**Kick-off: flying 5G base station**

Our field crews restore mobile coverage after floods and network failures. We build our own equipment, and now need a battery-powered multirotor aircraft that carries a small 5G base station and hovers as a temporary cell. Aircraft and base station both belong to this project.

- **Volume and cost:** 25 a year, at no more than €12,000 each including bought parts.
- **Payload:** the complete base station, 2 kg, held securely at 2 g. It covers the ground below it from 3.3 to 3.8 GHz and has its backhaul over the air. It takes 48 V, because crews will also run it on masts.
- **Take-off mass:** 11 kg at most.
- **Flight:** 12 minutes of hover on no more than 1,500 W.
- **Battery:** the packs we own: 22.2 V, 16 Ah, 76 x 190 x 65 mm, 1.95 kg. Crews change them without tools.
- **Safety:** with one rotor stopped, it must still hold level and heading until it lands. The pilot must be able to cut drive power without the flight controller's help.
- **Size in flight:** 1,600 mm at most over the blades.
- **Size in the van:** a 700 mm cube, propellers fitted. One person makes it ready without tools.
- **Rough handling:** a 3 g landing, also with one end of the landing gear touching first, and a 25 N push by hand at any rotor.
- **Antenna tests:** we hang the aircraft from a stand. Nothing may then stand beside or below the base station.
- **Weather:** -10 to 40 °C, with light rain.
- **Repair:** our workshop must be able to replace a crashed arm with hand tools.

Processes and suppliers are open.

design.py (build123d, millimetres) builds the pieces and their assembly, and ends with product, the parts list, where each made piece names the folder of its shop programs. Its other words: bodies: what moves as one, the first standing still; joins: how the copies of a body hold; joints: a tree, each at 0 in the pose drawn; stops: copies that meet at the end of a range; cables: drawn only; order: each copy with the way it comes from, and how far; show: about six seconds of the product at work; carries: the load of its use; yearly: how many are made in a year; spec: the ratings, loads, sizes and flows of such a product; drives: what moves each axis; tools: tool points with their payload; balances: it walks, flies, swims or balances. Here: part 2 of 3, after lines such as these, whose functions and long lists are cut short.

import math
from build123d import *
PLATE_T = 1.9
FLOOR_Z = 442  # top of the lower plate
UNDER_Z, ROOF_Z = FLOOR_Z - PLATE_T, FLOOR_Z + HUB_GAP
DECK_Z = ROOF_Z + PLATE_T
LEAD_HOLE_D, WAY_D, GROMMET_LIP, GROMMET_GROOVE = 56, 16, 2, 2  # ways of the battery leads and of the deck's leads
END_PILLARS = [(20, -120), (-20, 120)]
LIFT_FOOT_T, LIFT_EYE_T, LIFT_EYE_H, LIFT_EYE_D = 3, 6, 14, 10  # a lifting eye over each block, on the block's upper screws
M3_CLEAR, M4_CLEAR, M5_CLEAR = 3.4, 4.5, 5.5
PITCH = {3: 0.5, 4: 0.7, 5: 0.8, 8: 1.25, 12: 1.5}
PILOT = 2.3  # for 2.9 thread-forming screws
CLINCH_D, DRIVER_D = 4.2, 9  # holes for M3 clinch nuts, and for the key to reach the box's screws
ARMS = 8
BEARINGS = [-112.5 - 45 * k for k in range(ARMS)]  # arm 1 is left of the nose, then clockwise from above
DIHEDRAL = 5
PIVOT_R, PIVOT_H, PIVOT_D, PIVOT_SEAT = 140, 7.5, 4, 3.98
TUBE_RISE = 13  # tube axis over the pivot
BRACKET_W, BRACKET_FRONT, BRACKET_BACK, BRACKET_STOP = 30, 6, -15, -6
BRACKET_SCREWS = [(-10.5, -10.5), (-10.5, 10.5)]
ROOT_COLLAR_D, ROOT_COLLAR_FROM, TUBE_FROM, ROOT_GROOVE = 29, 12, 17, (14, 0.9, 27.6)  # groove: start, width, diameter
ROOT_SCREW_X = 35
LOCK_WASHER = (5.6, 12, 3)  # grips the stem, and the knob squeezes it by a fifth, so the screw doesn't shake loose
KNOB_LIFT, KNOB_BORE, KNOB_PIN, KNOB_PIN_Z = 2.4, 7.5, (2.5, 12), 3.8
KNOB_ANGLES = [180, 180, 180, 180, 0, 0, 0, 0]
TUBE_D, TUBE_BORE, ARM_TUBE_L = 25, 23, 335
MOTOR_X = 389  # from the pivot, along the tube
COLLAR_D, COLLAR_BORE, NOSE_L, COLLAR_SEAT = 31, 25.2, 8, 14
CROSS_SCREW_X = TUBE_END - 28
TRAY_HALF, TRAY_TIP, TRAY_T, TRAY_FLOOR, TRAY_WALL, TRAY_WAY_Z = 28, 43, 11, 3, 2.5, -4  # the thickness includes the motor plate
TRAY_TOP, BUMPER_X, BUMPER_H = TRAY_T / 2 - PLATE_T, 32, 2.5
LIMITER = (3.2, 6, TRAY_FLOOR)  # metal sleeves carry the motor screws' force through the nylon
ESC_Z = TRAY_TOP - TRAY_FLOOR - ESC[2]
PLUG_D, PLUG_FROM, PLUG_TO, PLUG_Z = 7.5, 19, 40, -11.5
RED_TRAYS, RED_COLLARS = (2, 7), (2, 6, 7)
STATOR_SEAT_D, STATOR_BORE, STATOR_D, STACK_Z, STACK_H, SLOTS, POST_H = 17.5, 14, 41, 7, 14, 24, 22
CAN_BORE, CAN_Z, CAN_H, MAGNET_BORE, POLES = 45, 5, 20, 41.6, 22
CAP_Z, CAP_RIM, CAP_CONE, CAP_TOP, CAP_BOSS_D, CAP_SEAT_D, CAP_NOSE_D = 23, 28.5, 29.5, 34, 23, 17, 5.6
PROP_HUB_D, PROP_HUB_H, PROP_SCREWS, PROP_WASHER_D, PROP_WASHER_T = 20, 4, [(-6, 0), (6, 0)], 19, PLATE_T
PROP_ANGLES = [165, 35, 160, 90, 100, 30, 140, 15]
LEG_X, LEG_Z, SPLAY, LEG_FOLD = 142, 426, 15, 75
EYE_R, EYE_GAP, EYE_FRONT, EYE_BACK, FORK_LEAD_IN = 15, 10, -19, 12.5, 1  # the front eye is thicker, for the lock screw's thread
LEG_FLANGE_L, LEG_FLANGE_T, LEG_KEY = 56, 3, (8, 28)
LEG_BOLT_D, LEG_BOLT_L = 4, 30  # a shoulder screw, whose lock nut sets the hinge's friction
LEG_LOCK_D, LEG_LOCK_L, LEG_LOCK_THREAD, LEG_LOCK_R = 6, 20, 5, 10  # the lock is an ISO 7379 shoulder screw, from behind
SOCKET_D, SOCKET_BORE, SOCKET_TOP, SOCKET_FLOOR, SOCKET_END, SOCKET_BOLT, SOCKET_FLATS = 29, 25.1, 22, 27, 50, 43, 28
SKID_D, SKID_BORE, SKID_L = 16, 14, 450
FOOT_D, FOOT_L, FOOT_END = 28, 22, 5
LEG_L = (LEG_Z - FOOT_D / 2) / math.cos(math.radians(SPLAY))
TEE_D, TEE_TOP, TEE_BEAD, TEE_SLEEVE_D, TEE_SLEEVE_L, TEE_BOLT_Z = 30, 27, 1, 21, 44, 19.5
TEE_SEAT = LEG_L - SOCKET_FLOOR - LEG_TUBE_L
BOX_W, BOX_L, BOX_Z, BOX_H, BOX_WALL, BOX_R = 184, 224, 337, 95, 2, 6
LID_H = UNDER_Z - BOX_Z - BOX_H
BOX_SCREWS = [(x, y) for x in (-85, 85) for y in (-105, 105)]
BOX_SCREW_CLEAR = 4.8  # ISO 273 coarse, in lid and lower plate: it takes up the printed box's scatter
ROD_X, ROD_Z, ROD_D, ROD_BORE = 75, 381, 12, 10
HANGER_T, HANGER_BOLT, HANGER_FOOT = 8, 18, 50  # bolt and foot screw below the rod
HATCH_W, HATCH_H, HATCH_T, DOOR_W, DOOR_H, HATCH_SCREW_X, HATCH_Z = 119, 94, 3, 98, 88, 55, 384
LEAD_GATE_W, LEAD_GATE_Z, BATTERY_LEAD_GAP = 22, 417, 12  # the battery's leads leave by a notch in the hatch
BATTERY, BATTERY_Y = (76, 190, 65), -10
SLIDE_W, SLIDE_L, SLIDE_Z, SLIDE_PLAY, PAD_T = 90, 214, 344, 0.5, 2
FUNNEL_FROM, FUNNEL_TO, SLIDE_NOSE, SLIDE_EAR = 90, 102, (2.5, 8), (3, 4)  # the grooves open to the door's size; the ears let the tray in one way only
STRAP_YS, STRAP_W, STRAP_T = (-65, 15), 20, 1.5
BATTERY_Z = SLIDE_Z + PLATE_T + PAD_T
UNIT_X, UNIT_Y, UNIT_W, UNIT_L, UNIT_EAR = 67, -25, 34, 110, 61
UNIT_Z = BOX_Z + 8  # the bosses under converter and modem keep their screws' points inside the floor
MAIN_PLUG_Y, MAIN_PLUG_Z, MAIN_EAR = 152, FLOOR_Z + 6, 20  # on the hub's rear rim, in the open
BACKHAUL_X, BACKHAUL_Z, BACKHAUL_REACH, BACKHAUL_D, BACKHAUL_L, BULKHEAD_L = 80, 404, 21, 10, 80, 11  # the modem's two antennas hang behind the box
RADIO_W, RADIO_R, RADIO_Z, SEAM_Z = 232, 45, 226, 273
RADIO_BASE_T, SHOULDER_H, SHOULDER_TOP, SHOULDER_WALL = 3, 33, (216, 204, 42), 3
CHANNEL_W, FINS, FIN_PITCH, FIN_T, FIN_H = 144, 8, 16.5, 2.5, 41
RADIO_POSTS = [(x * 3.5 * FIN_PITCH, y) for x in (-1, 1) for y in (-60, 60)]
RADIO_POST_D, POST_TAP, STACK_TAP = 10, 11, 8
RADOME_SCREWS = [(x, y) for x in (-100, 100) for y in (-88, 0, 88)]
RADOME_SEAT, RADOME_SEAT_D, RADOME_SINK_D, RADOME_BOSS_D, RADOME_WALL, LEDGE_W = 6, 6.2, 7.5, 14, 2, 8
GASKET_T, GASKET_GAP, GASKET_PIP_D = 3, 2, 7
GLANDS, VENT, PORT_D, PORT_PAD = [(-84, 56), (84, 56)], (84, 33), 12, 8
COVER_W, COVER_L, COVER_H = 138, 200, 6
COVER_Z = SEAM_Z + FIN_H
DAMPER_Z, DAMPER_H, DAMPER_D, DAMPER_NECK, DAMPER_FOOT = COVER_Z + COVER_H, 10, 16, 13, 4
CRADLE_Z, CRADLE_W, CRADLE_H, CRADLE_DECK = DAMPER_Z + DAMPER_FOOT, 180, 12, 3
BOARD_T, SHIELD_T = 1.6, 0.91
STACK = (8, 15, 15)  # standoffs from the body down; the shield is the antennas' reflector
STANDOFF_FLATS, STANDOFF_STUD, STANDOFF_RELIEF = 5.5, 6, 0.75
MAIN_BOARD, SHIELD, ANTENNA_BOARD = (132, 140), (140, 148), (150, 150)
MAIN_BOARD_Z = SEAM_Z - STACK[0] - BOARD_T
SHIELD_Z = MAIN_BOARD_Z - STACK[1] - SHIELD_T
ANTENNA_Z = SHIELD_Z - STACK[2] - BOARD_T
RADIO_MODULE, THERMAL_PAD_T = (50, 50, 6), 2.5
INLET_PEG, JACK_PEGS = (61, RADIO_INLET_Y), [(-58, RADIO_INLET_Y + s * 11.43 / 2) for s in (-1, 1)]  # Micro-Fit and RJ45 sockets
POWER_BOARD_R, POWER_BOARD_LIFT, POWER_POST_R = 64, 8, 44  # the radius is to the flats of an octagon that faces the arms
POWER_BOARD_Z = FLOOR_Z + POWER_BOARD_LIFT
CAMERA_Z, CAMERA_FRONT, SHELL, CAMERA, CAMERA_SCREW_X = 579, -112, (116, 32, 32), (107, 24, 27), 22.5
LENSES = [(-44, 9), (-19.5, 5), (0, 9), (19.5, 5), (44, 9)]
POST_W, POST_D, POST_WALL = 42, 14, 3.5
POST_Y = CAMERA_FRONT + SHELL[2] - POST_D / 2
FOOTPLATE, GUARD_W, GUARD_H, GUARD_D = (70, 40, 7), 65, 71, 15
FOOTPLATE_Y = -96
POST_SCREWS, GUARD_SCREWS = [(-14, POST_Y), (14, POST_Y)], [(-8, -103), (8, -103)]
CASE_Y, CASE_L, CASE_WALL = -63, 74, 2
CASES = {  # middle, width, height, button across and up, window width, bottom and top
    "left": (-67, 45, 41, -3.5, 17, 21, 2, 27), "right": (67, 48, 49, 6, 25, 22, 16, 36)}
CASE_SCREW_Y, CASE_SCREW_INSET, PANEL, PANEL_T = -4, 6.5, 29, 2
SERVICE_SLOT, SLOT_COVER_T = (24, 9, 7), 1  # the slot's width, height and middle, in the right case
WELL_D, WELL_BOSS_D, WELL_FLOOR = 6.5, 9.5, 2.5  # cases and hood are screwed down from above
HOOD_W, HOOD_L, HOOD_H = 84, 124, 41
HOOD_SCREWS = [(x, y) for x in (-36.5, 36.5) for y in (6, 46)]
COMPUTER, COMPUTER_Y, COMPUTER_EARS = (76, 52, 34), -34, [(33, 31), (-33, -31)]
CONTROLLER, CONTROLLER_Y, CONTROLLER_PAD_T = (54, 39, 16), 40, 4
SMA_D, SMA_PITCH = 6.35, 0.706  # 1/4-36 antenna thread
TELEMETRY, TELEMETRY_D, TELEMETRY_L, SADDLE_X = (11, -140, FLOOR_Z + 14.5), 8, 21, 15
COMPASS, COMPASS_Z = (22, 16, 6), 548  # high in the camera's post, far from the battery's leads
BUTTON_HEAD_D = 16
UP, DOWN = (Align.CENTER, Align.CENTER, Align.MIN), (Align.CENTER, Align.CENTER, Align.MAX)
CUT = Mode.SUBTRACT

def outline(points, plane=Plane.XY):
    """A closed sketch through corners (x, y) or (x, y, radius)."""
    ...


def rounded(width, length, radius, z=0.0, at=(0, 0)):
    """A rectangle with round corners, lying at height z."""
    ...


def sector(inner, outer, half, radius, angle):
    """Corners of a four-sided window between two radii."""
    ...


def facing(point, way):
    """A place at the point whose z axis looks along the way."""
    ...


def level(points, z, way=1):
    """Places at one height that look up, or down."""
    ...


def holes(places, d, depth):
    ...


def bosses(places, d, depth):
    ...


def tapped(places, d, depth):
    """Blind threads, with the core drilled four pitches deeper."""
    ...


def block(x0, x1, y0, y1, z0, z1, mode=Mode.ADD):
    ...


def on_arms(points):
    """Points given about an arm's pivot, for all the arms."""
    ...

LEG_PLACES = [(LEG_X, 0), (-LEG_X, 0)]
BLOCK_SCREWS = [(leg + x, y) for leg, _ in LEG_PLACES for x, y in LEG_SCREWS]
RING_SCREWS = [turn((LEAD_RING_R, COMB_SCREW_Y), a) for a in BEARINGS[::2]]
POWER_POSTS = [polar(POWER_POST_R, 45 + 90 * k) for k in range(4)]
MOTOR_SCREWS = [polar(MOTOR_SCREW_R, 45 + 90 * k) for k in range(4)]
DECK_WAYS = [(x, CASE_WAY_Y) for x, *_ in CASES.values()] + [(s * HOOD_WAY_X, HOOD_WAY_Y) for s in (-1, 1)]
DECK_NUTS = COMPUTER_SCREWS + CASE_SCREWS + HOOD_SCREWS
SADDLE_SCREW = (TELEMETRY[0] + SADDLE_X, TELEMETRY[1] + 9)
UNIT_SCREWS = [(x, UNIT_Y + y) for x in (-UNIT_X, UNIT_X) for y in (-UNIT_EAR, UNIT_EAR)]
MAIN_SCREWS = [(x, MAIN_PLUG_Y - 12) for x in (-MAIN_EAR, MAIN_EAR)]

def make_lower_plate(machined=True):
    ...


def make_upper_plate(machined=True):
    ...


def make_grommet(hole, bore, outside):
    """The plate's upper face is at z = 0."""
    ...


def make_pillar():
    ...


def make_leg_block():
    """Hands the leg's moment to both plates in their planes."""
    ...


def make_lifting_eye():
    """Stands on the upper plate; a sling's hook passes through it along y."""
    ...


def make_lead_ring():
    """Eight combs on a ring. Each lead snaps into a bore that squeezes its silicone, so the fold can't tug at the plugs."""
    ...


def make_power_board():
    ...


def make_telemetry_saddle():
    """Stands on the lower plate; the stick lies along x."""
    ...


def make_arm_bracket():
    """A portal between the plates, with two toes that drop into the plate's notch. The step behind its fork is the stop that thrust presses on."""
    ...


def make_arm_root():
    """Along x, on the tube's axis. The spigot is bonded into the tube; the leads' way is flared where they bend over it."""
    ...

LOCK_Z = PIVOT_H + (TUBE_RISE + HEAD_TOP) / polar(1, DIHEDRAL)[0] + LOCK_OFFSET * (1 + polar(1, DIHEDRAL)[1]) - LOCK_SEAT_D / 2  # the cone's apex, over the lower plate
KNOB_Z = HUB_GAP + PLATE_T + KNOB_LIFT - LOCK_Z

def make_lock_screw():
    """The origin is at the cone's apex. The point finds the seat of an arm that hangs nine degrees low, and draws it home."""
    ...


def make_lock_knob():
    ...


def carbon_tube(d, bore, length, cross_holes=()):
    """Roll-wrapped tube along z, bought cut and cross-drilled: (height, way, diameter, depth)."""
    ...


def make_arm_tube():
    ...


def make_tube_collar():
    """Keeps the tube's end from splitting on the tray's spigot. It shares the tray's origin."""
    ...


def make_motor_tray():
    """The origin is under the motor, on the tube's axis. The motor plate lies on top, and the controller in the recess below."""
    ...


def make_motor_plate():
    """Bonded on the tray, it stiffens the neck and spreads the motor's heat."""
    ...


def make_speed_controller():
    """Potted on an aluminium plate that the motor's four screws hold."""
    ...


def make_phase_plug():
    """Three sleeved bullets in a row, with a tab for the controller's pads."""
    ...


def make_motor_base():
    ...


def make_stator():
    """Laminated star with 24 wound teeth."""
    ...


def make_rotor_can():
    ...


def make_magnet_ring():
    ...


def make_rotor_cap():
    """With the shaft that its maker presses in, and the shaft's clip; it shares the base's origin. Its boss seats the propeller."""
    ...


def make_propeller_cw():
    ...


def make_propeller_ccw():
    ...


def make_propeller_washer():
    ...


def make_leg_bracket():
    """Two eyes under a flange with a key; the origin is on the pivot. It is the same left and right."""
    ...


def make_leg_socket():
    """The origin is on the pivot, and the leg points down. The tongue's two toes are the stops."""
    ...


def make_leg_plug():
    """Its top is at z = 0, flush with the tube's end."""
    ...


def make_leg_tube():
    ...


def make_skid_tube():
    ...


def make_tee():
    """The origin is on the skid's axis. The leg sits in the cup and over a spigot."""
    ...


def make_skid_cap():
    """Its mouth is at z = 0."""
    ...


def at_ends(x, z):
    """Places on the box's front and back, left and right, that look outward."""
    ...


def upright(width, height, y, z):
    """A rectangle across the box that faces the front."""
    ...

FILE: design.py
def make_box():
    """Its floor is at z = 0. The sill lies under the straps, and the funnel lifts the tray's nose from it into the grooves."""
    slide, door, half = SLIDE_Z - BOX_Z, HATCH_Z - BOX_Z, BOX_L / 2
    groove, sill = PLATE_T + SLIDE_PLAY, slide - door + DOOR_H / 2
    with BuildPart() as box:
        extrude(rounded(BOX_W, BOX_L, BOX_R), BOX_H)
        fillet(box.edges().group_by(Axis.Z)[0], 2)
        chamfer(box.edges().group_by(Axis.Z)[-1], 1)
        extrude(rounded(BOX_W - 2 * BOX_WALL, BOX_L - 2 * BOX_WALL, BOX_R - BOX_WALL, BOX_WALL), BOX_H, mode=CUT)
        bosses(level(BOX_SCREWS, BOX_H), 11.5, 16)
        holes(level(BOX_SCREWS, BOX_H), 5, 8)
        rods, bolts = at_ends(ROD_X, ROD_Z - BOX_Z), at_ends(ROD_X, ROD_Z - HANGER_BOLT - BOX_Z)
        latches = at_ends(HATCH_SCREW_X, door)[2:]
        bosses(rods, 19, 10)
        bosses(bolts, 13, 10)
        bosses(latches, 9, 8)
        holes(rods, ROD_D + 0.2, 10)
        holes(bolts, 6, 10)
        holes(latches, 4, 8)
        for side in (-1, 1):  # rails for the battery tray, with a funnel at the door
            block(side * (SLIDE_W / 2 - 3), side * (SLIDE_W / 2 + 2.5), -half + 1, half - 1, 1, slide + groove + 2)
            block(side * (SLIDE_W / 2 - 3), side * (DOOR_W / 2 + 2), FUNNEL_FROM - 2, half - 1, 1, slide + groove + sill + 2)
        block(-SLIDE_W / 2 - SLIDE_PLAY, SLIDE_W / 2 + SLIDE_PLAY, -SLIDE_L / 2, half, slide, slide + groove, CUT)
        loft([upright(SLIDE_W + 2 * SLIDE_PLAY, groove, FUNNEL_FROM, slide + groove / 2), upright(DOOR_W, groove + 2 * sill, FUNNEL_TO, slide + groove / 2)], mode=CUT)
        extrude(upright(DOOR_W, DOOR_H, half, door), half - FUNNEL_TO, mode=CUT)
        extrude(upright(DOOR_W, DOOR_H, half - 0.8, door), -0.8, taper=-45, mode=CUT)
        holes(at_ends(BACKHAUL_X, BACKHAUL_Z - BOX_Z)[2:], SMA_D + 0.25, BOX_WALL)
        bosses(level(UNIT_SCREWS, UNIT_Z - BOX_Z), 9, UNIT_Z - BOX_Z - 1)
        holes(level(UNIT_SCREWS, UNIT_Z - BOX_Z), PILOT, UNIT_Z - BOX_Z)
        for x, y in GLANDS:  # the plugs of the radio's two leads pass here
            extrude(rounded(14, 16, 4, at=(x - math.copysign(2, x), y)), BOX_WALL, mode=CUT)
        with GridLocations(2 * UNIT_X, 12, 2, 7):  # cooling slots under converter and modem
            with Locations((0, UNIT_Y, 0)):
                Box(24, 4, BOX_WALL, align=UP, mode=CUT)
    return box.part


def make_box_lid():
    """Its rim is at z = 0, and its top lies against the lower plate."""
    with BuildPart() as lid:
        extrude(rounded(BOX_W - 2, BOX_L - 2, BOX_R - 1), LID_H)
        extrude(rounded(BOX_W - 6, BOX_L - 6, BOX_R - 3), LID_H - 1.6, mode=CUT)
        bosses(level(BOX_SCREWS, LID_H), 11, LID_H)
        holes(level(BOX_SCREWS, LID_H), BOX_SCREW_CLEAR, LID_H)
        holes(level([(0, 0)], LID_H), LEAD_HOLE_D + 5, LID_H)
        holes(level(POWER_POSTS + RING_SCREWS, LID_H), 7, LID_H)  # room for the heads under the plate
    return lid.part


def make_hatch():
    """Lies in x and y with its outside up; its lip keeps the battery tray in."""
    with BuildPart() as hatch:
        extrude(rounded(HATCH_W, HATCH_H, 5), HATCH_T)
        chamfer(hatch.edges().group_by(Axis.Z)[-1], 1)
        depth = (BOX_L - SLIDE_L) / 2 - SLIDE_PLAY
        extrude(rounded(DOOR_W - 0.6, DOOR_H - 0.6, 1), -3.8)
        extrude(rounded(DOOR_W - 4.6, DOOR_H - 4.6, 1), -3.8, mode=CUT)
        block(-30, 30, -DOOR_H / 2 + 0.3, SLIDE_Z + PLATE_T + 1 - HATCH_Z, -depth, 0)
        holes(level([(-HATCH_SCREW_X, 0), (HATCH_SCREW_X, 0)], HATCH_T), M3_CLEAR, HATCH_T)
        extrude(rounded(LEAD_GATE_W, 40, 4, -depth, (0, LEAD_GATE_Z - HATCH_Z + 16)), depth + HATCH_T, mode=CUT)
        block(-34, 34, 0, 25, 1, HATCH_T + 10)  # a cowl keeps rain out of the slots; its mouth is below
        block(-32, 32, -1, 23, HATCH_T, HATCH_T + 8, CUT)
        with Locations((0, 14, 0)):
            with GridLocations(9, 0, 7, 1):
                Box(4, 16, HATCH_T, align=UP, mode=CUT)
    return hatch.part


def make_battery_tray():
    x, y = SLIDE_W / 2, SLIDE_L / 2
    side = [(x - SLIDE_NOSE[0], -y, 1.5), (x, SLIDE_NOSE[1] - y), (x, y - SLIDE_EAR[1]), (x + SLIDE_EAR[0], y - SLIDE_EAR[1], 1), (x + SLIDE_EAR[0], y, 1)]
    with BuildPart() as tray:
        with BuildSketch():
            add(outline(side + [(-p[0], *p[1:]) for p in side[::-1]]))
            with Locations(*[(s * (BATTERY[0] + STRAP_T) / 2, y) for s in (-1, 1) for y in STRAP_YS]):
                SlotOverall(STRAP_W + 4, 3, rotation=90, mode=CUT)
            with Locations(*[(0, y) for y in (-90, -38, -12, 42, 68)]):
                SlotOverall(60, 18, mode=CUT)
            with Locations((0, SLIDE_L / 2 - 12)):  # finger pull
                SlotOverall(44, 12, mode=CUT)
        extrude(amount=PLATE_T)
    return tray.part


def make_battery_pad():
    with BuildPart() as pad:
        extrude(rounded(BATTERY[0] - 2, BATTERY[1] - 6, 4), PAD_T)
    return pad.part


def make_battery():
    with BuildPart() as pack:
        Box(*BATTERY, align=UP)
        fillet(pack.edges().filter_by(Axis.Y).group_by(Axis.Z)[-1], 4)
    return pack.part


def make_battery_strap():
    """A loop round battery and tray; the tray's underside is at z = 0."""
    x, top = BATTERY[0] / 2, PLATE_T + PAD_T + BATTERY[2]
    with BuildPart() as strap:
        for grow, mode in ((STRAP_T, Mode.ADD), (0, CUT)):
            loop = [(-x - grow, -grow, 0.5 + grow), (x + grow, -grow, 0.5 + grow), (x + grow, top + grow, 4 + grow), (-x - grow, top + grow, 4 + grow)]
            extrude(outline(loop, Plane.XZ), STRAP_W / 2, both=True, mode=mode)
    return strap.part


def make_main_socket():
    """Its mouth is at y = 0, and its ears lie on the plate."""
    with BuildPart() as socket:
        block(-15, 15, -24, 0, -6, 6)
        fillet(socket.edges().filter_by(Axis.Y).group_by(Axis.Z)[-1], 3)
        extrude(rounded(2 * MAIN_EAR + 8, 8, 3.9, -6, (0, -12)), 2)
        block(-12, 12, -12, 0, -4, 4, CUT)
        holes(level([(x, -12) for x, _ in MAIN_SCREWS], -4), 3.2, 2)
    return socket.part


def make_main_plug():
    with BuildPart() as plug:
        block(-15, 15, 0, 20, -6, 6)
        fillet(plug.edges().filter_by(Axis.Y), 3)
        with Locations((0, 12, 0)):  # finger grips
            with GridLocations(30, 4, 2, 3):
                Cylinder(1, 12, mode=CUT)
        block(-12, 12, -11, 0, -4.02, 4.02)
    return plug.part


def eared_unit(height):
    with BuildPart() as unit:
        extrude(rounded(UNIT_W, UNIT_L, 2), height)
        extrude(rounded(16, 2 * UNIT_EAR + 10, 3), 2)
        holes(level([(0, -UNIT_EAR), (0, UNIT_EAR)], 2), 3.2, 2)
    return unit.part


def make_converter():
    with BuildPart() as unit:
        add(eared_unit(26))
        with Locations((0, 0, 26)):
            with GridLocations(5, 0, 6, 1):
                Box(2.5, UNIT_L - 40, 4, align=DOWN, mode=CUT)
    return unit.part


def make_modem():
    return eared_unit(22)


def make_antenna_socket():
    """SMA bulkhead socket on a coaxial lead; its flange bears at z = 0."""
    with BuildPart() as socket:
        with BuildSketch():
            RegularPolygon(4, 6, major_radius=False)
        extrude(amount=-2)
        Cylinder(1.5, 7, align=DOWN)
        Cylinder(SMA_D / 2, BULKHEAD_L, align=UP)
    return socket.part


def make_modem_antenna():
    """A sleeve dipole on a right-angle SMA plug; it shares the socket's origin, and hangs along -y."""
    knuckle, r = BOX_WALL + BACKHAUL_REACH, BACKHAUL_D / 2
    with BuildPart() as antenna:
        bosses(level([(0, 0)], knuckle), 9, knuckle - BULKHEAD_L + 5)
        rod = [(0, r + 1), (r, r + 1, 3), (r, -20), (r - 1, -BACKHAUL_L, 3), (0, -BACKHAUL_L)]
        revolve(outline(rod, Plane.XY.offset(knuckle)), Axis((0, 0, knuckle), (0, 1, 0)))
        holes(level([(0, 0)], BULKHEAD_L), SMA_D, 5)
    return antenna.part


def make_payload_rod():
    return carbon_tube(ROD_D, ROD_BORE, BOX_L + 2 * HANGER_T)


def make_hanger():
    """Lies in x and y with its face up; the origin is on the rod."""
    foot = HANGER_FOOT + 5
    with BuildPart() as hanger:
        extrude(outline([(-11.5, 11.5, 11.4), (-11.5, -22, 30), (-15, -foot, 3), (15, -foot, 3), (11.5, -22, 30), (11.5, 11.5, 11.4)]), HANGER_T, dir=(0, 0, 1))
        bosses(level([(0, 0)], HANGER_T + 1), 18, 1)
        holes(level([(0, 0)], HANGER_T + 1), ROD_D + 0.2, HANGER_T + 1)
        holes(level([(0, -HANGER_BOLT)], HANGER_T), 16, 1)
        holes(level([(0, -HANGER_BOLT)], HANGER_T), M5_CLEAR, HANGER_T)
        holes(level([(0, -HANGER_FOOT)], HANGER_T), 6.4, 1)
        holes(level([(0, -HANGER_FOOT)], HANGER_T), M3_CLEAR, HANGER_T)
        for angle in range(-30, 211, 40):  # pockets between radial ribs
            pocket = [(x, y - 40) for x, y, _ in sector(4.5, 11.5, 12, 0, angle)]
            extrude(outline(pocket, Plane.XY.offset(HANGER_T)), 4, dir=(0, 0, -1), mode=CUT)
    return hanger.part


def make_cradle():
    """A ladder between the four hangers; the dampers sit in its deck. Its underside is at z = 0."""
    half, side = BOX_L / 2, COVER_W / 2 + 2
    with BuildPart() as cradle:
        block(-side, side, -half, half, 0, CRADLE_H)
        extrude(rounded(2 * side - 6, BOX_L - 16, 4, CRADLE_DECK), CRADLE_H, mode=CUT)
        extrude(rounded(88, BOX_L - 28, 10), CRADLE_H, mode=CUT)
        for end in (-1, 1):
            block(-CRADLE_W / 2, CRADLE_W / 2, end * half, end * (half - 8), 0, CRADLE_H)
            block(-23, 23, end * half, end * (half - 8), 2.5, CRADLE_H - 2.5, CUT)
            for x in (-54, -43, -32, 32, 43, 54):
                block(x - 4.5, x + 4.5, end * half, end * (half - 5), 2, CRADLE_H - 2, CUT)
            block(end * (side - 3), end * (side - 22), -half + 8, half - 8, 0, CRADLE_DECK)
        holes(level(RADIO_POSTS, CRADLE_DECK), DAMPER_NECK, CRADLE_DECK)
        holes(at_ends(ROD_X, ROD_Z - HANGER_FOOT - CRADLE_Z), 4, 8)
    return cradle.part


def make_damper():
    with BuildPart() as damper:
        r, neck, top = DAMPER_D / 2, DAMPER_NECK / 2, DAMPER_FOOT + CRADLE_DECK
        revolve(outline([(4, 0), (r, 0, 1.5), (r, DAMPER_FOOT), (neck, DAMPER_FOOT), (neck, top), (r, top), (r, DAMPER_H, 1.5), (4, DAMPER_H)], Plane.XZ), Axis.Z)
    return damper.part


# ================================================================ Radio
def make_radio_body(machined=True):
    """The finned casting; its gasket face is at z = 0. Unmachined, it has stock on that face and on the posts."""
    half, inner = RADIO_W / 2, RADIO_W - 2 * LEDGE_W
    width, length, corner = SHOULDER_TOP
    stock = 0 if machined else 1
    with BuildPart() as body:
        loft([rounded(RADIO_W, RADIO_W, RADIO_R, RADIO_BASE_T), rounded(width, length, corner, SHOULDER_H)], ruled=True)
        fillet(body.edges().group_by(Axis.Z)[-1], 6)
        extrude(rounded(RADIO_W, RADIO_W, RADIO_R, -stock), RADIO_BASE_T + stock)
        channel = [(-CHANNEL_W / 2, RADIO_BASE_T, 1), (CHANNEL_W / 2, RADIO_BASE_T, 1), (CHANNEL_W / 2, FIN_H), (-CHANNEL_W / 2, FIN_H)]
        extrude(outline(channel, Plane.XZ), half + 1, both=True, mode=CUT)
        with BuildPart(mode=CUT) as hollow:  # each shoulder is hollow
            loft([rounded(inner, inner, RADIO_R - LEDGE_W), rounded(width - 7, length - 7, corner - 4, SHOULDER_H - SHOULDER_WALL)], ruled=True)
            extrude(rounded(inner, inner, RADIO_R - LEDGE_W), -2)
            block(-CHANNEL_W / 2 - FIN_T, CHANNEL_W / 2 + FIN_T, -half, half, -2, FIN_H, CUT)
            fillet(hollow.edges().group_by(Axis.Z)[-1], 1.5)
            with Locations(*[(x, y, -2) for x, y in RADOME_SCREWS]):
                Cylinder(RADOME_BOSS_D / 2, FIN_H, align=UP, mode=CUT)
            with Locations(*[(x * 1.09, y, -2) for x, y in RADOME_SCREWS]):
                Box(18, 8, FIN_H, align=UP, mode=CUT)
            with Locations(*[(x, y, SHOULDER_H - PORT_PAD) for x, y in GLANDS + [VENT]]):
                Cylinder(10.5, PORT_PAD, align=UP, mode=CUT)
        fin = [(half - 1, 1), (half - 4, 20, 20), (COVER_L / 2 - 4, FIN_H - 1)]
        for k in range(FINS):
            plane = Plane.YZ.offset((k - (FINS - 1) / 2) * FIN_PITCH)
            extrude(outline(fin + [(-p[0], *p[1:]) for p in fin[::-1]], plane), FIN_T / 2, both=True)
        roots = body.edges().filter_by(Axis.Y).filter_by_position(Axis.Z, RADIO_BASE_T - 0.1, RADIO_BASE_T + 0.1)
        fillet(roots.filter_by_position(Axis.X, 2 - CHANNEL_W / 2, CHANNEL_W / 2 - 2), 1)
        bosses(level(RADIO_POSTS, FIN_H + stock), RADIO_POST_D, FIN_H + stock - 1)
        holes(level(RADOME_SCREWS, SHOULDER_H), RADOME_SINK_D, SHOULDER_H - RADOME_SEAT - 0.6)
        if machined:
            tapped(level(RADIO_POSTS, FIN_H), 4, POST_TAP)
            tapped(level(RADIO_POSTS, 0, -1), 3, STACK_TAP)
            holes(level(RADOME_SCREWS, SHOULDER_H), RADOME_SEAT_D, SHOULDER_H - RADOME_SEAT)
            holes(level(RADOME_SCREWS, SHOULDER_H), M3_CLEAR, SHOULDER_H)
            holes(level(GLANDS + [VENT], SHOULDER_H), PORT_D, PORT_PAD)
    return body.part


def make_fin_cover():
    """Closes the fins into ducts; ribbed below"""
    with BuildPart() as cover:
        extrude(rounded(COVER_W, COVER_L, 3), COVER_H)
        with GridLocations(33.5, 49, 4, 4):
            Box(31.5, 47, COVER_H - 1.6, align=UP, mode=CUT)
        bosses(level(RADIO_POSTS, COVER_H), 19, COVER_H)
        holes(level(RADIO_POSTS, COVER_H), M4_CLEAR, COVER_H)
    return cover.part


def make_radome():
    """Its bottom is at z = 0. The rim and a pip round each screw stop on the body, so the foam gasket is squeezed by a third."""
    height, inner = SEAM_Z - RADIO_Z, RADIO_W - 2 * RADOME_WALL
    ledge = height - GASKET_GAP
    with BuildPart() as radome:
        extrude(rounded(RADIO_W, RADIO_W, RADIO_R), height)
        fillet(radome.edges().group_by(Axis.Z)[0], 5)
        with BuildPart(mode=CUT) as room:
            extrude(rounded(inner, inner, RADIO_R - RADOME_WALL, RADOME_WALL), ledge - 3 - RADOME_WALL)
            fillet(room.edges().group_by(Axis.Z)[0], 3)
        extrude(rounded(RADIO_W - 2 * LEDGE_W, RADIO_W - 2 * LEDGE_W, RADIO_R - LEDGE_W, 10), height, mode=CUT)
        extrude(rounded(inner, inner, RADIO_R - RADOME_WALL, ledge), GASKET_GAP, mode=CUT)
        bosses(level(RADOME_SCREWS, ledge), RADOME_BOSS_D, 10)
        for x, y in RADOME_SCREWS:
            block(x, math.copysign(inner / 2 + 0.5 if y == 0 else 109, x), y - 4, y + 4, ledge - 10, ledge)
        bosses(level(RADOME_SCREWS, height), GASKET_PIP_D, GASKET_GAP)
        holes(level(RADOME_SCREWS, height), 4, 8)
    return radome.part


def make_radio_gasket():
    outer, inner = RADOME_WALL + 0.5, LEDGE_W - 0.3
    with BuildPart() as gasket:
        with BuildSketch():
            RectangleRounded(RADIO_W - 2 * outer, RADIO_W - 2 * outer, RADIO_R - outer)
            RectangleRounded(RADIO_W - 2 * inner, RADIO_W - 2 * inner, RADIO_R - inner, mode=CUT)
            with Locations(*[(x * 1.015, y) for x, y in RADOME_SCREWS]):
                SlotOverall(RADOME_BOSS_D + 2.5, RADOME_BOSS_D - 0.5)
            with Locations(*RADOME_SCREWS):
                Circle(GASKET_PIP_D / 2 + 0.1, mode=CUT)
        extrude(amount=GASKET_T)
    return gasket.part


def stack_plate(size, thickness, hole):
    with BuildPart() as plate:
        extrude(rounded(*size, 4), thickness)
        holes(level(RADIO_POSTS, thickness), hole, thickness)
    return plate.part


def make_radio_board():
    with BuildPart() as board:
        add(stack_plate(MAIN_BOARD, BOARD_T, 3.2))
        holes(level([INLET_PEG], BOARD_T), 3, BOARD_T)
        holes(level(JACK_PEGS, BOARD_T), 3.25, BOARD_T)
    return board.part


def make_radio_shield():
    return stack_plate(SHIELD, SHIELD_T, M3_CLEAR)


def make_antenna_board():
    return stack_plate(ANTENNA_BOARD, BOARD_T, 3.2)


def make_thermal_pad():
    """The board's standoffs squeeze it by a fifth."""
    with BuildPart() as pad:
        extrude(rounded(RADIO_MODULE[0] - 2, RADIO_MODULE[1] - 2, 2), THERMAL_PAD_T)
    return pad.part


def cased_unit(size, radius=2):
    with BuildPart() as unit:
        extrude(rounded(size[0], size[1], radius), size[2])
        chamfer(unit.edges().group_by(Axis.Z)[-1], 0.6)
    return unit.part


def make_radio_module():
    return cased_unit(RADIO_MODULE, 1)


def make_gland():
    with BuildPart() as gland:
        with BuildSketch():
            RegularPolygon(7.5, 6, major_radius=False, rotation=30)
        extrude(amount=3.5)
        revolve(outline([(0, -8), (6, -8), (6, 5.5), (8.35, 5.5), (8.35, 22, 4), (0, 22)], Plane.XZ), Axis.Z)
        holes(level([(0, 0)], 22), 6, 30)
    return gland.part


def make_vent():
    with BuildPart() as vent:
        with BuildSketch():
            RegularPolygon(7.5, 6, major_radius=False, rotation=30)
        extrude(amount=4)
        revolve(outline([(3.5, -8), (6, -8), (6, 1), (7, 1), (7, 6.5, 1.5), (0, 6.5), (0, 0), (3.5, 0)], Plane.XZ), Axis.Z)
    return vent.part


# ================================================================ Top deck
def make_camera_base():
    """Footplate with the arched guard that stands before the post; on the hub's axis, at the deck."""
    half, front = GUARD_W / 2, CAMERA_FRONT
    with BuildPart() as base:
        extrude(rounded(FOOTPLATE[0], FOOTPLATE[1], 2, at=(0, FOOTPLATE_Y)), FOOTPLATE[2])
        with BuildPart():
            frame = [(-half + 2, 1), (half - 2, 1), (half, GUARD_H, 10), (-half, GUARD_H, 10)]
            extrude(outline(frame, Plane.XZ.offset(-front)), GUARD_D, dir=(0, 1, 0))
            for s in (-1, 1):
                arch = [(s * 14.5, FOOTPLATE[2]), (s * (half - 5), FOOTPLATE[2]), (s * (half - 3.5), GUARD_H - 7, 6), (s * 14, GUARD_H - 7, 6),
                        (s * 14, GUARD_H - 16), (s * 17, GUARD_H - 18), (s * 17, 16), (s * 14.5, 16)]
                extrude(outline(arch, Plane.XZ.offset(-front)), GUARD_D, dir=(0, 1, 0), mode=CUT)
            block(-15, 15, front, front + 2, FOOTPLATE[2], 16, CUT)
            block(-11, 11, front + 2.5, front + GUARD_D, 19, GUARD_H - 8, CUT)  # hollow behind
        with BuildSketch(Plane.XY.offset(GUARD_H)):
            with Locations((0, front + GUARD_D / 2)):
                Ellipse(13, 6)
        extrude(amount=3, taper=35)
        holes(level(POST_SCREWS, FOOTPLATE[2]), M3_CLEAR, FOOTPLATE[2])
        holes(level(GUARD_SCREWS, 0, -1), PILOT, 10)
    return base.part


def make_camera_post():
    """Post and camera shell in one; on the hub's axis, at the deck."""
    height, (width, high, deep) = CAMERA_Z - DECK_Z, SHELL
    front, back = Plane.XZ.offset(-CAMERA_FRONT).shift_origin((0, CAMERA_FRONT, height)), CAMERA_FRONT + deep
    with BuildPart() as post:
        with BuildSketch(front):
            SlotOverall(width, high)
        extrude(amount=-deep)
        fillet(post.edges().group_by(Axis.Y)[0], 2)
        extrude(rounded(POST_W, POST_D, 2, FOOTPLATE[2], (0, POST_Y)), height - FOOTPLATE[2] - 13)
        block(POST_WALL - POST_W / 2, POST_W / 2 - POST_WALL, POST_Y - POST_D / 2 + POST_WALL, back, 22, height - 20, CUT)
        with BuildSketch(front):
            SlotOverall(CAMERA[0] + 0.6, CAMERA[1] + 0.6)
        extrude(amount=-CAMERA[2] - 1, mode=CUT)
        holes([facing((x, back, height), (0, 1, 0)) for x in (-CAMERA_SCREW_X, CAMERA_SCREW_X)], M3_CLEAR, 6)
        holes([facing((0, back, height), (0, 1, 0))], 13, 6)
        holes(level(POST_SCREWS, FOOTPLATE[2], -1), PILOT, 12)
    return post.part


def make_camera():
    """Its back is at z = 0: two imagers, a projector, a colour camera and a light sensor."""
    with BuildPart() as camera:
        with BuildSketch():
            SlotOverall(CAMERA[0], CAMERA[1])
        extrude(amount=CAMERA[2])
        for x, d in LENSES:
            holes(level([(x, 0)], CAMERA[2]), d, 2.5)
            with Locations((x, 0, CAMERA[2] - 2.5)):
                Cone(d * 0.36, d * 0.2, 1, align=UP)
        holes(level([(-CAMERA_SCREW_X, 0), (CAMERA_SCREW_X, 0)], 0, -1), 3, 5)
    return camera.part


def switch_case(name):
    """Open below, with a window for its button; the origin is in the middle of its footprint."""
    x, width, height, button_x, _, window_w, window_from, window_to = CASES[name]
    out, half, front = math.copysign(1, x), width / 2, -CASE_L / 2
    wells = level([(s * (half - CASE_SCREW_INSET), CASE_SCREW_Y) for s in (-1, 1)], height)
    with BuildPart() as case:
        for inset, mode in ((0, Mode.ADD), (CASE_WALL, CUT)):
            with BuildPart(mode=mode):
                h, top = half - inset, height - inset
                plan = [(out * h, front + inset, 3 - inset), (-out * h, front + inset, 10 - inset), (-out * h, -front - inset, 3 - inset), (out * h, -front - inset, 3 - inset)]
                extrude(outline(plan), top, dir=(0, 0, 1))
                shoulder = [(out * (h - 9), top + 0.1), (out * (h + 0.1), top + 0.1, 8.5 - inset), (out * (h + 0.1), top - 9),
                            (out * (h + 3), top - 9), (out * (h + 3), top + 3), (out * (h - 9), top + 3)]
                extrude(outline(shoulder, Plane.XZ), CASE_L, both=True, mode=CUT)
                if inset:
                    holes(wells, WELL_BOSS_D, height)
        holes(wells, WELL_D, height - WELL_FLOOR)
        holes(wells, M3_CLEAR, height)
        with BuildSketch(Plane.XZ.offset(-front)):
            with Locations((button_x, (window_from + window_to) / 2)):
                RectangleRounded(window_w, window_to - window_from, 5)
            if name == "right":  # service slot
                with Locations((button_x - 1, SERVICE_SLOT[2])):
                    RectangleRounded(SERVICE_SLOT[0], SERVICE_SLOT[1], 1)
        extrude(amount=-CASE_WALL - 1, mode=CUT)
    return case.part


def make_left_case():
    return switch_case("left")


def make_right_case():
    return switch_case("right")


def make_slot_cover():
    """A self-adhesive patch that closes the service slot; its outside is up."""
    with BuildPart() as cover:
        extrude(rounded(SERVICE_SLOT[0] + 4, SERVICE_SLOT[1] + 4, 2), SLOT_COVER_T)
    return cover.part


def make_switch_panel():
    with BuildPart() as panel:
        with BuildSketch():
            RectangleRounded(PANEL - 3, PANEL, 2)
            Circle(6.1, mode=CUT)
        extrude(amount=PANEL_T)
    return panel.part


def make_push_button():
    """12 mm panel button; the panel's front is at z = 0."""
    head = BUTTON_HEAD_D / 2
    with BuildPart() as button:
        revolve(outline([(0, -18), (5, -18), (5, -12), (6, -12), (6, 0), (head, 0), (head, 0.7), (head - 0.8, 1.5), (5, 1.5), (5, 1.8), (0, 1.8)], Plane.XZ), Axis.Z)
        with Locations((-2.5, 0, -18), (2.5, 0, -18)):
            Box(0.5, 2.2, 5, align=DOWN)
    return button.part


def make_hood():
    with BuildPart() as hood:
        half = HOOD_W / 2
        extrude(outline([(-half, 0), (half, 0), (half, HOOD_H, 4), (-half, HOOD_H, 4)], Plane.XZ), HOOD_L / 2, both=True)
        for top, length in ((HOOD_H - 2, HOOD_L / 2 - 2), (HOOD_H - 5, HOOD_L / 2)):
            extrude(outline([(2 - half, 0), (half - 2, 0), (half - 2, top, 2), (2 - half, top, 2)], Plane.XZ), length, both=True, mode=CUT)
        bosses(level(HOOD_SCREWS, HOOD_H - 2), WELL_BOSS_D, HOOD_H - 2)
        holes(level(HOOD_SCREWS, HOOD_H), WELL_D, HOOD_H - WELL_FLOOR)
        holes(level(HOOD_SCREWS, HOOD_H), M3_CLEAR, HOOD_H)
    return hood.part


def make_computer():
    with BuildPart() as computer:
        add(cased_unit(COMPUTER, 3))
        with Locations((0, 0, COMPUTER[2])):
            with GridLocations(6, 0, 11, 1):
                Box(3, COMPUTER[1] - 8, 7, align=DOWN, mode=CUT)
        for x, y in COMPUTER_EARS:
            extrude(rounded(8, 16, 3.5, at=(x, y - math.copysign(4, y))), WELL_FLOOR)
        holes(level(COMPUTER_EARS, WELL_FLOOR), M3_CLEAR, WELL_FLOOR)
    return computer.part


def make_flight_controller():
    return cased_unit(CONTROLLER, 4)


def make_controller_pad():
    with BuildPart() as pad:
        extrude(rounded(CONTROLLER[0] - 4, CONTROLLER[1] - 4, 3), CONTROLLER_PAD_T)
    return pad.part


def make_compass():
    return cased_unit(COMPASS)


def make_satellite_receiver():
    return cased_unit((30, 28, 14), 3)


def make_control_receiver():
    return cased_unit((32, 26, 12))


def make_telemetry_radio():
    with BuildPart() as stick:
        Cylinder(TELEMETRY_D / 2, TELEMETRY_L, align=UP)
        chamfer(stick.edges().filter_by(GeomType.CIRCLE), 0.6)
        Cylinder(SMA_D / 2, 4, align=DOWN)
    return stick.part


def make_telemetry_antenna():
    """Four loops round a stem; its socket is at x = 0, and the loops lie in x and z."""
    with BuildPart() as antenna:
        with BuildSketch(Plane.XZ):
            with Locations((-15, 0)):
                Circle(4)
                with PolarLocations(7.5, 4, 45):
                    Circle(6)
                    Circle(3.6, mode=CUT)
        extrude(amount=3, both=True)
        socket = [facing((0, 0, 0), (1, 0, 0))]
        bosses(socket, 8.5, 6)
        bosses(socket, 4, 14)
        holes(socket, SMA_D, 4.5)
    return antenna.part


# ================================================================ Standard parts
SHOULDER_SCREWS = {4: (3, 2.2, 1.5, 7, 7, 3, 2), 6: (5, 3.86, 2.4, 9.5, 10, 4.5, 3)}  # thread, neck's diameter and length, end, head's diameter and height, key


def screw(d, length, head, socket=0.0, tip=None):
    """Head as (radius, height) corners; the bearing face is at z = 0."""
    tip = tip or (0.12 * d, 0.12 * d)
    with BuildPart() as part:
        revolve(outline([(0, -length), (d / 2 - tip[0], -length), (d / 2, tip[1] - length), *head, (0, head[-1][1])], Plane.XZ), Axis.Z)
        top = head[-1][1]
        if socket:
            with BuildSketch(Plane.XY.offset(top)):
                RegularPolygon(socket / 2, 6, major_radius=False)
            extrude(amount=-0.35 * d, mode=CUT)
    return part.part

def make_button_screw(d, length):
    r, h, key = {3: (2.85, 1.65, 2), 4: (3.8, 2.2, 2.5)}[d]
    return screw(d, length, [(d / 2, 0), (r, 0), (r, 0.15 * h), (0.91 * r, 0.4 * h), (0.7 * r, 0.75 * h), (0.45 * r, h)], key)


def make_cap_screw(d, length):
    r = 0.85 * d
    return screw(d, length, [(d / 2, 0), (r, 0), (r, 0.9 * d), (0.9 * r, d)], 0.8 * d)


def make_countersunk_screw(length):
    return screw(3, length, [(1.5, -1.86), (3.36, 0)], 2)


def make_shoulder_screw(d, length):
    """The ground shoulder ends at z = 0; under it come the neck and the thread."""
    thread, neck_d, neck, end, head_d, head_h, key = SHOULDER_SCREWS[d]
    tip = 0.6 * PITCH[thread]
    with BuildPart() as part:
        revolve(outline([(0, -end), (thread / 2 - tip, -end), (thread / 2, tip - end), (thread / 2, -neck), (neck_d / 2, -neck), (neck_d / 2, 0), (0.47 * d, 0), (d / 2, 0.03 * d),
                         (d / 2, length), (head_d / 2, length), (head_d / 2, length + 0.9 * head_h), (0.46 * head_d, length + head_h), (0, length + head_h)], Plane.XZ), Axis.Z)
        with BuildSketch(Plane.XY.offset(length + head_h)):
            RegularPolygon(key / 2, 6, major_radius=False)
        extrude(amount=-head_h / 2, mode=CUT)
    return part.part


def make_tapping_screw(d, length):
    r, h = 0.95 * d, 0.83 * d
    with BuildPart() as part:
        add(screw(d, length, [(d / 2, 0), (r, 0), (r, 0.58 * h), (0.65 * r, h)], tip=(0.4 * d, 0.8 * d)))
        with Locations((0, 0, h)):
            for angle in (0, 90):
                Box(d, 0.22 * d, 0.5 * h, rotation=(0, 0, angle), align=DOWN, mode=CUT)
    return part.part


def make_thumb_screw():
    return screw(3, 8, [(1.5, 0), (3, 0), (3, 5), (6, 5), (6, 7.5)])


def make_nut(d, flats, height, collar=0.0):
    with BuildPart() as nut:
        with BuildSketch():
            RegularPolygon(flats / 2, 6, major_radius=False)
        extrude(amount=height)
        if collar:
            Cylinder(0.46 * flats, collar, align=UP)
        Cylinder(d / 2, height + collar, align=UP, mode=CUT)
    return nut.part


def make_ring(bore, outside, height, align=UP):
    with BuildPart() as ring:
        Cylinder(outside / 2, height, align=align)
        Cylinder(bore / 2, height, align=align, mode=CUT)
    return ring.part


def make_spacer(bore, outside, length):
    with BuildPart() as sleeve:
        Cylinder(outside / 2, length, align=UP)
        chamfer(sleeve.edges().filter_by(GeomType.CIRCLE), 0.2)
        Cylinder(bore / 2, length, align=UP, mode=CUT)
        chamfer(sleeve.edges().filter_by(GeomType.CIRCLE).sort_by(SortBy.RADIUS)[:2], 0.15)
    return sleeve.part


def make_clinch_nut():
    with BuildPart() as nut:
        add(make_ring(3, 6.3, 1.5))
        add(make_ring(3, CLINCH_D, 0.9, DOWN))
    return nut.part


def make_dowel():
    with BuildPart() as dowel:
        Cylinder(PIVOT_D / 2, BRACKET_W, align=UP)
        chamfer(dowel.edges().filter_by(GeomType.CIRCLE), 0.4)
    return dowel.part


def make_spring_pin(d, length):
    with BuildPart() as pin:
        Cylinder(d / 2, length)
        chamfer(pin.edges().filter_by(GeomType.CIRCLE), 0.1 * d)
        Cylinder(0.3 * d, length, mode=CUT)
        block(-0.06 * d, 0.06 * d, 0, d, -length, length, CUT)
    return pin.part


def make_standoff(length):
    with BuildPart() as standoff:
        Cylinder(0.59 * STANDOFF_FLATS, length, align=UP)
        chamfer(standoff.edges().filter_by(GeomType.CIRCLE), 0.08 * STANDOFF_FLATS)
        with BuildSketch():
            RegularPolygon(STANDOFF_FLATS / 2, 6, major_radius=False, rotation=30)
        extrude(amount=length, mode=Mode.INTERSECT)
        holes(level([(0, 0)], length), 3, STANDOFF_STUD)
        Cylinder(1.5 - 0.65 * PITCH[3], STANDOFF_RELIEF, align=DOWN)
        bosses(level([(0, 0)], -STANDOFF_RELIEF), 3, STANDOFF_STUD - STANDOFF_RELIEF)
        chamfer(standoff.edges().group_by(Axis.Z)[0], 0.6 * PITCH[3])
    return standoff.part


# ================================================================ Places
NUMBERS = range(1, ARMS + 1)
HINGES = {n: Rot(0, 0, a) * Pos(PIVOT_R, 0, FLOOR_Z) for n, a in zip(NUMBERS, BEARINGS)}
TUBES = {n: HINGES[n] * Pos(0, 0, PIVOT_H) * Rot(0, -DIHEDRAL, 0) * Pos(0, 0, TUBE_RISE) for n in NUMBERS}
TRAYS = {n: TUBES[n] * Pos(MOTOR_X, 0, 0) for n in NUMBERS}
MOTORS = {n: TRAYS[n] * Pos(0, 0, TRAY_T / 2) for n in NUMBERS}
ROTORS = {n: MOTORS[n] * Rot(0, 0, a) for n, a in zip(NUMBERS, PROP_ANGLES)}
LOCKS = {n: HINGES[n] * Pos(0, 0, LOCK_Z) * Rot(0, 0, a - b) for n, a, b in zip(NUMBERS, KNOB_ANGLES, BEARINGS)}
SIDES = {1: 0, 2: 180}
EYES = {n: Pos(x, y, LEG_Z) for n, (x, y) in zip(SIDES, LEG_PLACES)}
LEGS = {n: EYES[n] * Rot(0, 0, a) * Rot(0, -SPLAY, 0) for n, a in SIDES.items()}
TEES = {n: LEGS[n] * Pos(0, 0, -LEG_L) * Rot(0, 0, a) for n, a in SIDES.items()}  # both with the nut behind
LEG_LOCKS = {n: EYES[n] * facing((0, EYE_BACK - LEG_LOCK_L, -LEG_LOCK_R), (0, 1, 0)) for n in SIDES}
BACKHAUL = [Location(Plane((s * BACKHAUL_X, BOX_L / 2 - BOX_WALL, BACKHAUL_Z), (-1, 0, 0), (0, 1, 0))) for s in (-1, 1)]
COMPASS_SEAT = Location(Plane((0, POST_Y - POST_D / 2 + POST_WALL, COMPASS_Z), (-1, 0, 0), (0, 1, 0)))
HANGERS = [Location(Plane((sx * ROD_X, sy * BOX_L / 2, ROD_Z), (-sy, 0, 0), (0, sy, 0))) for sy in (-1, 1) for sx in (-1, 1)]
HATCH = Location(Plane((0, BOX_L / 2, HATCH_Z), (-1, 0, 0), (0, 1, 0)))
BUTTONS = [Location(Plane((x + bx, CASE_Y - CASE_L / 2 + CASE_WALL, DECK_Z + bz), (1, 0, 0), (0, -1, 0))) for x, _, _, bx, bz, *_ in CASES.values()]
CAMERA_BACK = Location(Plane((0, CAMERA_FRONT + 1 + CAMERA[2], CAMERA_Z), (1, 0, 0), (0, -1, 0)))
BLACK_TRAYS = [n for n in NUMBERS if n not in RED_TRAYS]
BLACK_COLLARS = [n for n in NUMBERS if n not in RED_COLLARS]
CLOCKWISE, ANTICLOCKWISE = NUMBERS[::2], NUMBERS[1::2]
RECEIVERS = [Pos(x, CASE_Y + 19, DECK_Z) for x, *_ in CASES.values()]


def copies(piece, places, *offsets):
    """The piece at each offset of each place."""
    places = places.values() if isinstance(places, dict) else places
    return [place * offset * piece for place in places for offset in offsets or [Pos()]]


def some(places, numbers):
    return [places[n] for n in numbers]


if __name__ == "__main__":
    m3x6, m3x8, m3x12 = (make_button_screw(3, length) for length in (6, 8, 12))
    tapping = make_tapping_screw(2.9, 9.5)
    tray, collar, lock_nut = make_motor_tray(), make_tube_collar(), make_nut(3, 5.5, 2.4, 4)
    insert_m3 = make_ring(3, 4, 5, DOWN)
    along_x, along_y = Rot(0, 90, 0), Rot(-90, 0, 0)
    assembly = Compound(children=[
        Pos(0, 0, UNDER_Z) * make_lower_plate(),  # Lower plate-1
        Pos(0, 0, ROOF_Z) * make_upper_plate(),  # Upper plate-1
        *copies(make_clinch_nut(), level(DECK_NUTS, ROOF_Z, -1)),  # Deck nut
        *copies(make_grommet(WAY_D, 12, 21), level(DECK_WAYS, DECK_Z)),  # Deck grommet
        Pos(0, 0, FLOOR_Z) * make_grommet(LEAD_HOLE_D, 50, 60),  # Grommet-1
        *copies(make_pillar(), level(END_PILLARS, FLOOR_Z)),  # Pillar
        *copies(make_leg_block(), EYES, Pos(0, 0, FLOOR_Z - LEG_Z)),  # Leg block
        *copies(m3x8, level(on_arms(BRACKET_SCREWS) + END_PILLARS, UNDER_Z, -1)),  # Lower plate screw
        *copies(m3x8, level(on_arms(BRACKET_SCREWS) + END_PILLARS, DECK_Z)),  # Upper plate screw
        *copies(make_lifting_eye(), EYES, Pos(0, 0, DECK_Z - LEG_Z)),  # Lifting eye
        *copies(m3x12, level(BLOCK_SCREWS, DECK_Z + LIFT_FOOT_T)),  # Lifting eye screw
        *copies(make_ring(3, 6, POWER_BOARD_LIFT), level(POWER_POSTS, FLOOR_Z)),  # Board spacer
        Pos(0, 0, POWER_BOARD_Z) * make_power_board(),  # Power board-1
        *copies(make_button_screw(3, 5), level(POWER_POSTS, UNDER_Z, -1) + level(POWER_POSTS, POWER_BOARD_Z + BOARD_T)),  # Board screw
        Pos(0, 0, FLOOR_Z) * make_lead_ring(),  # Lead ring-1
        *copies(tapping, level(RING_SCREWS, UNDER_Z, -1)),  # Ring screw
        Pos(SADDLE_SCREW[0], TELEMETRY[1], FLOOR_Z) * make_telemetry_saddle(),  # Telemetry saddle-1
        *copies(tapping, level([SADDLE_SCREW], UNDER_Z, -1)),  # Saddle screw
        Pos(TELEMETRY) * along_x * make_telemetry_radio(),  # Telemetry radio-1
        Pos(TELEMETRY) * make_telemetry_antenna(),  # Telemetry antenna-1
        *copies(make_arm_bracket(), HINGES),  # Arm bracket
        *copies(make_dowel(), HINGES, Pos(0, -BRACKET_W / 2, PIVOT_H) * along_y),  # Pivot pin
        *copies(make_lock_screw(), LOCKS),  # Lock screw
        *copies(make_lock_knob(), LOCKS, Pos(0, 0, KNOB_Z)),  # Lock knob
        *copies(make_spring_pin(*KNOB_PIN), LOCKS, Pos(0, 0, KNOB_Z + KNOB_PIN_Z) * along_y),  # Knob pin
        *copies(make_ring(*LOCK_WASHER), LOCKS, Pos(0, 0, KNOB_Z - KNOB_LIFT)),  # Lock washer
        *copies(make_arm_root(), TUBES),  # Arm root
        *copies(make_arm_tube(), TUBES, Pos(TUBE_FROM, 0, 0) * along_x),  # Arm tube
        *copies(make_button_screw(3, 4), TUBES, *level([(ROOT_SCREW_X, 0)], -TUBE_D / 2, -1)),  # Root screw
        *copies(collar, some(TRAYS, BLACK_COLLARS)),  # Black collar
        *copies(collar, some(TRAYS, RED_COLLARS)),  # Red collar
        *copies(tray, some(TRAYS, BLACK_TRAYS)),  # Black motor tray
        *copies(tray, some(TRAYS, RED_TRAYS)),  # Red motor tray
        *copies(make_tapping_screw(2.2, 8), TRAYS, *[facing((CROSS_SCREW_X, s * COLLAR_SEAT, 0), (0, s, 0)) for s in (-1, 1)]),  # Collar screw
        *copies(make_motor_plate(), TRAYS, Pos(0, 0, TRAY_TOP)),  # Motor plate
        *copies(make_spacer(*LIMITER), TRAYS, *level(MOTOR_SCREWS, TRAY_TOP - TRAY_FLOOR)),  # Motor sleeve
        *copies(make_speed_controller(), TRAYS, Pos(0, 0, ESC_Z)),  # Speed controller
        *copies(make_phase_plug(), some(TRAYS, BLACK_TRAYS), Pos(0, 0, PLUG_Z)),  # Phase plug
        *copies(make_button_screw(3, 14), TRAYS, *level(MOTOR_SCREWS, ESC_Z, -1)),  # Motor screw
        *copies(make_motor_base(), MOTORS),  # Motor base
        *copies(make_stator(), MOTORS, Pos(0, 0, STACK_Z)),  # Stator
        *copies(make_rotor_cap(), ROTORS),  # Rotor cap
        *copies(make_rotor_can(), ROTORS, Pos(0, 0, CAN_Z)),  # Rotor can
        *copies(make_magnet_ring(), ROTORS, Pos(0, 0, STACK_Z)),  # Magnet ring
        *copies(make_propeller_cw(), some(ROTORS, CLOCKWISE), Pos(0, 0, CAP_TOP)),  # Propeller CW
        *copies(make_propeller_ccw(), some(ROTORS, ANTICLOCKWISE), Pos(0, 0, CAP_TOP)),  # Propeller CCW
        *copies(make_propeller_washer(), ROTORS, Pos(0, 0, CAP_TOP + PROP_HUB_H)),  # Propeller washer
        *copies(m3x12, ROTORS, *level(PROP_SCREWS, CAP_TOP + PROP_HUB_H + PROP_WASHER_T)),  # Propeller screw
        *copies(make_leg_bracket(), EYES),  # Leg bracket
        *copies(m3x12, level(BLOCK_SCREWS, UNDER_Z - LEG_FLANGE_T, -1)),  # Leg bracket screw
        *copies(make_shoulder_screw(LEG_BOLT_D, LEG_BOLT_L), EYES, facing((0, EYE_FRONT + LEG_BOLT_L, 0), (0, -1, 0))),  # Leg pivot bolt
        *copies(lock_nut, EYES, facing((0, EYE_BACK, 0), (0, 1, 0))),  # Leg pivot nut
        *copies(make_shoulder_screw(LEG_LOCK_D, LEG_LOCK_L), LEG_LOCKS),  # Leg lock screw
        *copies(make_leg_socket(), LEGS),  # Leg socket
        *copies(make_leg_plug(), LEGS, Pos(0, 0, -SOCKET_FLOOR)),  # Leg plug
        *copies(m3x8, LEGS, *[facing((s * SOCKET_FLATS / 2, 0, -SOCKET_BOLT), (s, 0, 0)) for s in (-1, 1)]),  # Leg screw
        *copies(make_leg_tube(), TEES, Pos(0, 0, TEE_SEAT)),  # Leg tube
        *copies(make_tee(), TEES),  # Tee
        *copies(make_countersunk_screw(35), TEES, facing((0, -TEE_D / 2, TEE_BOLT_Z), (0, -1, 0))),  # Tee bolt
        *copies(lock_nut, TEES, facing((0, TEE_D / 2, TEE_BOLT_Z), (0, 1, 0))),  # Tee nut
        *copies(make_skid_tube(), TEES, Pos(0, -SKID_L / 2, 0) * along_y * Rot(0, 0, -90)),  # Skid tube
        *copies(make_button_screw(3, 25), TEES, *level([(0, 0)], 0.5 - TEE_SLEEVE_D / 2, -1)),  # Skid bolt
        *copies(lock_nut, TEES, Pos(0, 0, TEE_SEAT)),  # Skid nut
        *copies(make_skid_cap(), TEES, *[facing((0, s * (SKID_L / 2 + FOOT_END - FOOT_L), 0), (0, s, 0)) for s in (-1, 1)]),  # Skid cap
        Pos(0, 0, BOX_Z) * make_box(),  # Box-1
        Pos(0, 0, BOX_Z + BOX_H) * make_box_lid(),  # Box lid-1
        *copies(make_ring(4, 5, 6, DOWN), level(BOX_SCREWS, BOX_Z + BOX_H)),  # Box insert
        *copies(make_button_screw(4, 16), level(BOX_SCREWS, FLOOR_Z)),  # Box screw
        HATCH * make_hatch(),  # Hatch-1
        *copies(insert_m3, at_ends(HATCH_SCREW_X, HATCH_Z)[2:]),  # Hatch insert
        *copies(make_thumb_screw(), at_ends(HATCH_SCREW_X, HATCH_Z)[2:], Pos(0, 0, HATCH_T)),  # Hatch screw
        Pos(0, 0, SLIDE_Z) * make_battery_tray(),  # Battery tray-1
        Pos(0, BATTERY_Y, SLIDE_Z + PLATE_T) * make_battery_pad(),  # Battery pad-1
        Pos(0, BATTERY_Y, BATTERY_Z) * make_battery(),  # Battery-1
        *copies(make_battery_strap(), [Pos(0, y, SLIDE_Z) for y in STRAP_YS]),  # Battery strap
        Pos(0, MAIN_PLUG_Y, MAIN_PLUG_Z) * make_main_socket(),  # Main socket-1
        Pos(0, MAIN_PLUG_Y, MAIN_PLUG_Z) * make_main_plug(),  # Main plug-1
        *copies(make_button_screw(3, 10), level(MAIN_SCREWS, FLOOR_Z + 2)),  # Socket screw
        *copies(lock_nut, level(MAIN_SCREWS, UNDER_Z, -1)),  # Socket nut
        Pos(UNIT_X, UNIT_Y, UNIT_Z) * make_converter(),  # Converter-1
        Pos(-UNIT_X, UNIT_Y, UNIT_Z) * make_modem(),  # Modem-1
        *copies(tapping, level(UNIT_SCREWS, UNIT_Z + 2)),  # Unit screw
        *copies(make_antenna_socket(), BACKHAUL),  # Antenna socket
        *copies(make_nut(SMA_D, 8, 1.7), BACKHAUL, Pos(0, 0, BOX_WALL)),  # Antenna nut
        *copies(make_modem_antenna(), BACKHAUL),  # Modem antenna
        *copies(make_payload_rod(), HANGERS[:2], Pos(0, 0, -BOX_L - HANGER_T)),  # Payload rod
        *copies(make_hanger(), HANGERS),  # Hanger
        *copies(make_ring(5, 6, 7, DOWN), HANGERS, Pos(0, -HANGER_BOLT, 0)),  # Hanger insert
        *copies(make_ring(5.3, 15, 1), HANGERS, Pos(0, -HANGER_BOLT, HANGER_T - 1)),  # Hanger washer
        *copies(make_cap_screw(5, 16), HANGERS, Pos(0, -HANGER_BOLT, HANGER_T)),  # Hanger bolt
        *copies(insert_m3, HANGERS, Pos(0, -HANGER_FOOT, 0)),  # Cradle insert
        *copies(m3x12, HANGERS, Pos(0, -HANGER_FOOT, HANGER_T - 1)),  # Cradle screw
        Pos(0, 0, CRADLE_Z) * make_cradle(),  # Cradle-1
        *copies(make_damper(), level(RADIO_POSTS, DAMPER_Z)),  # Damper
        *copies(make_ring(4.3, 8, DAMPER_H), level(RADIO_POSTS, DAMPER_Z)),  # Damper sleeve
        *copies(make_ring(5.3, 15, 1), level(RADIO_POSTS, DAMPER_Z + DAMPER_H)),  # Damper washer
        *copies(make_button_screw(4, 25), level(RADIO_POSTS, DAMPER_Z + DAMPER_H + 1)),  # Radio bolt
        Pos(0, 0, COVER_Z) * make_fin_cover(),  # Fin cover-1
        Pos(0, 0, SEAM_Z) * make_radio_body(),  # Radio body-1
        *copies(make_gland(), level(GLANDS, SEAM_Z + SHOULDER_H)),  # Gland
        *copies(make_vent(), level([VENT], SEAM_Z + SHOULDER_H)),  # Vent
        *copies(make_standoff(STACK[0]), level(RADIO_POSTS, SEAM_Z, -1)),  # Short standoff
        *copies(make_standoff(STACK[1]), level(RADIO_POSTS, MAIN_BOARD_Z, -1) + level(RADIO_POSTS, SHIELD_Z, -1)),  # Long standoff
        Pos(0, 0, MAIN_BOARD_Z) * make_radio_board(),  # Radio board-1
        Pos(0, 0, MAIN_BOARD_Z + BOARD_T) * make_radio_module(),  # Radio module-1
        Pos(0, 0, MAIN_BOARD_Z + BOARD_T + RADIO_MODULE[2]) * make_thermal_pad(),  # Thermal pad-1
        Pos(0, 0, SHIELD_Z) * make_radio_shield(),  # Radio shield-1
        Pos(0, 0, ANTENNA_Z) * make_antenna_board(),  # Antenna board-1
        *copies(m3x6, level(RADIO_POSTS, ANTENNA_Z, -1)),  # Antenna screw
        Pos(0, 0, SEAM_Z - GASKET_GAP) * make_radio_gasket(),  # Radio gasket-1
        Pos(0, 0, RADIO_Z) * make_radome(),  # Radome-1
        *copies(insert_m3, level(RADOME_SCREWS, SEAM_Z)),  # Radome insert
        *copies(m3x12, level(RADOME_SCREWS, SEAM_Z + RADOME_SEAT)),  # Radome screw
        Pos(0, 0, DECK_Z) * make_camera_base(),  # Camera base-1
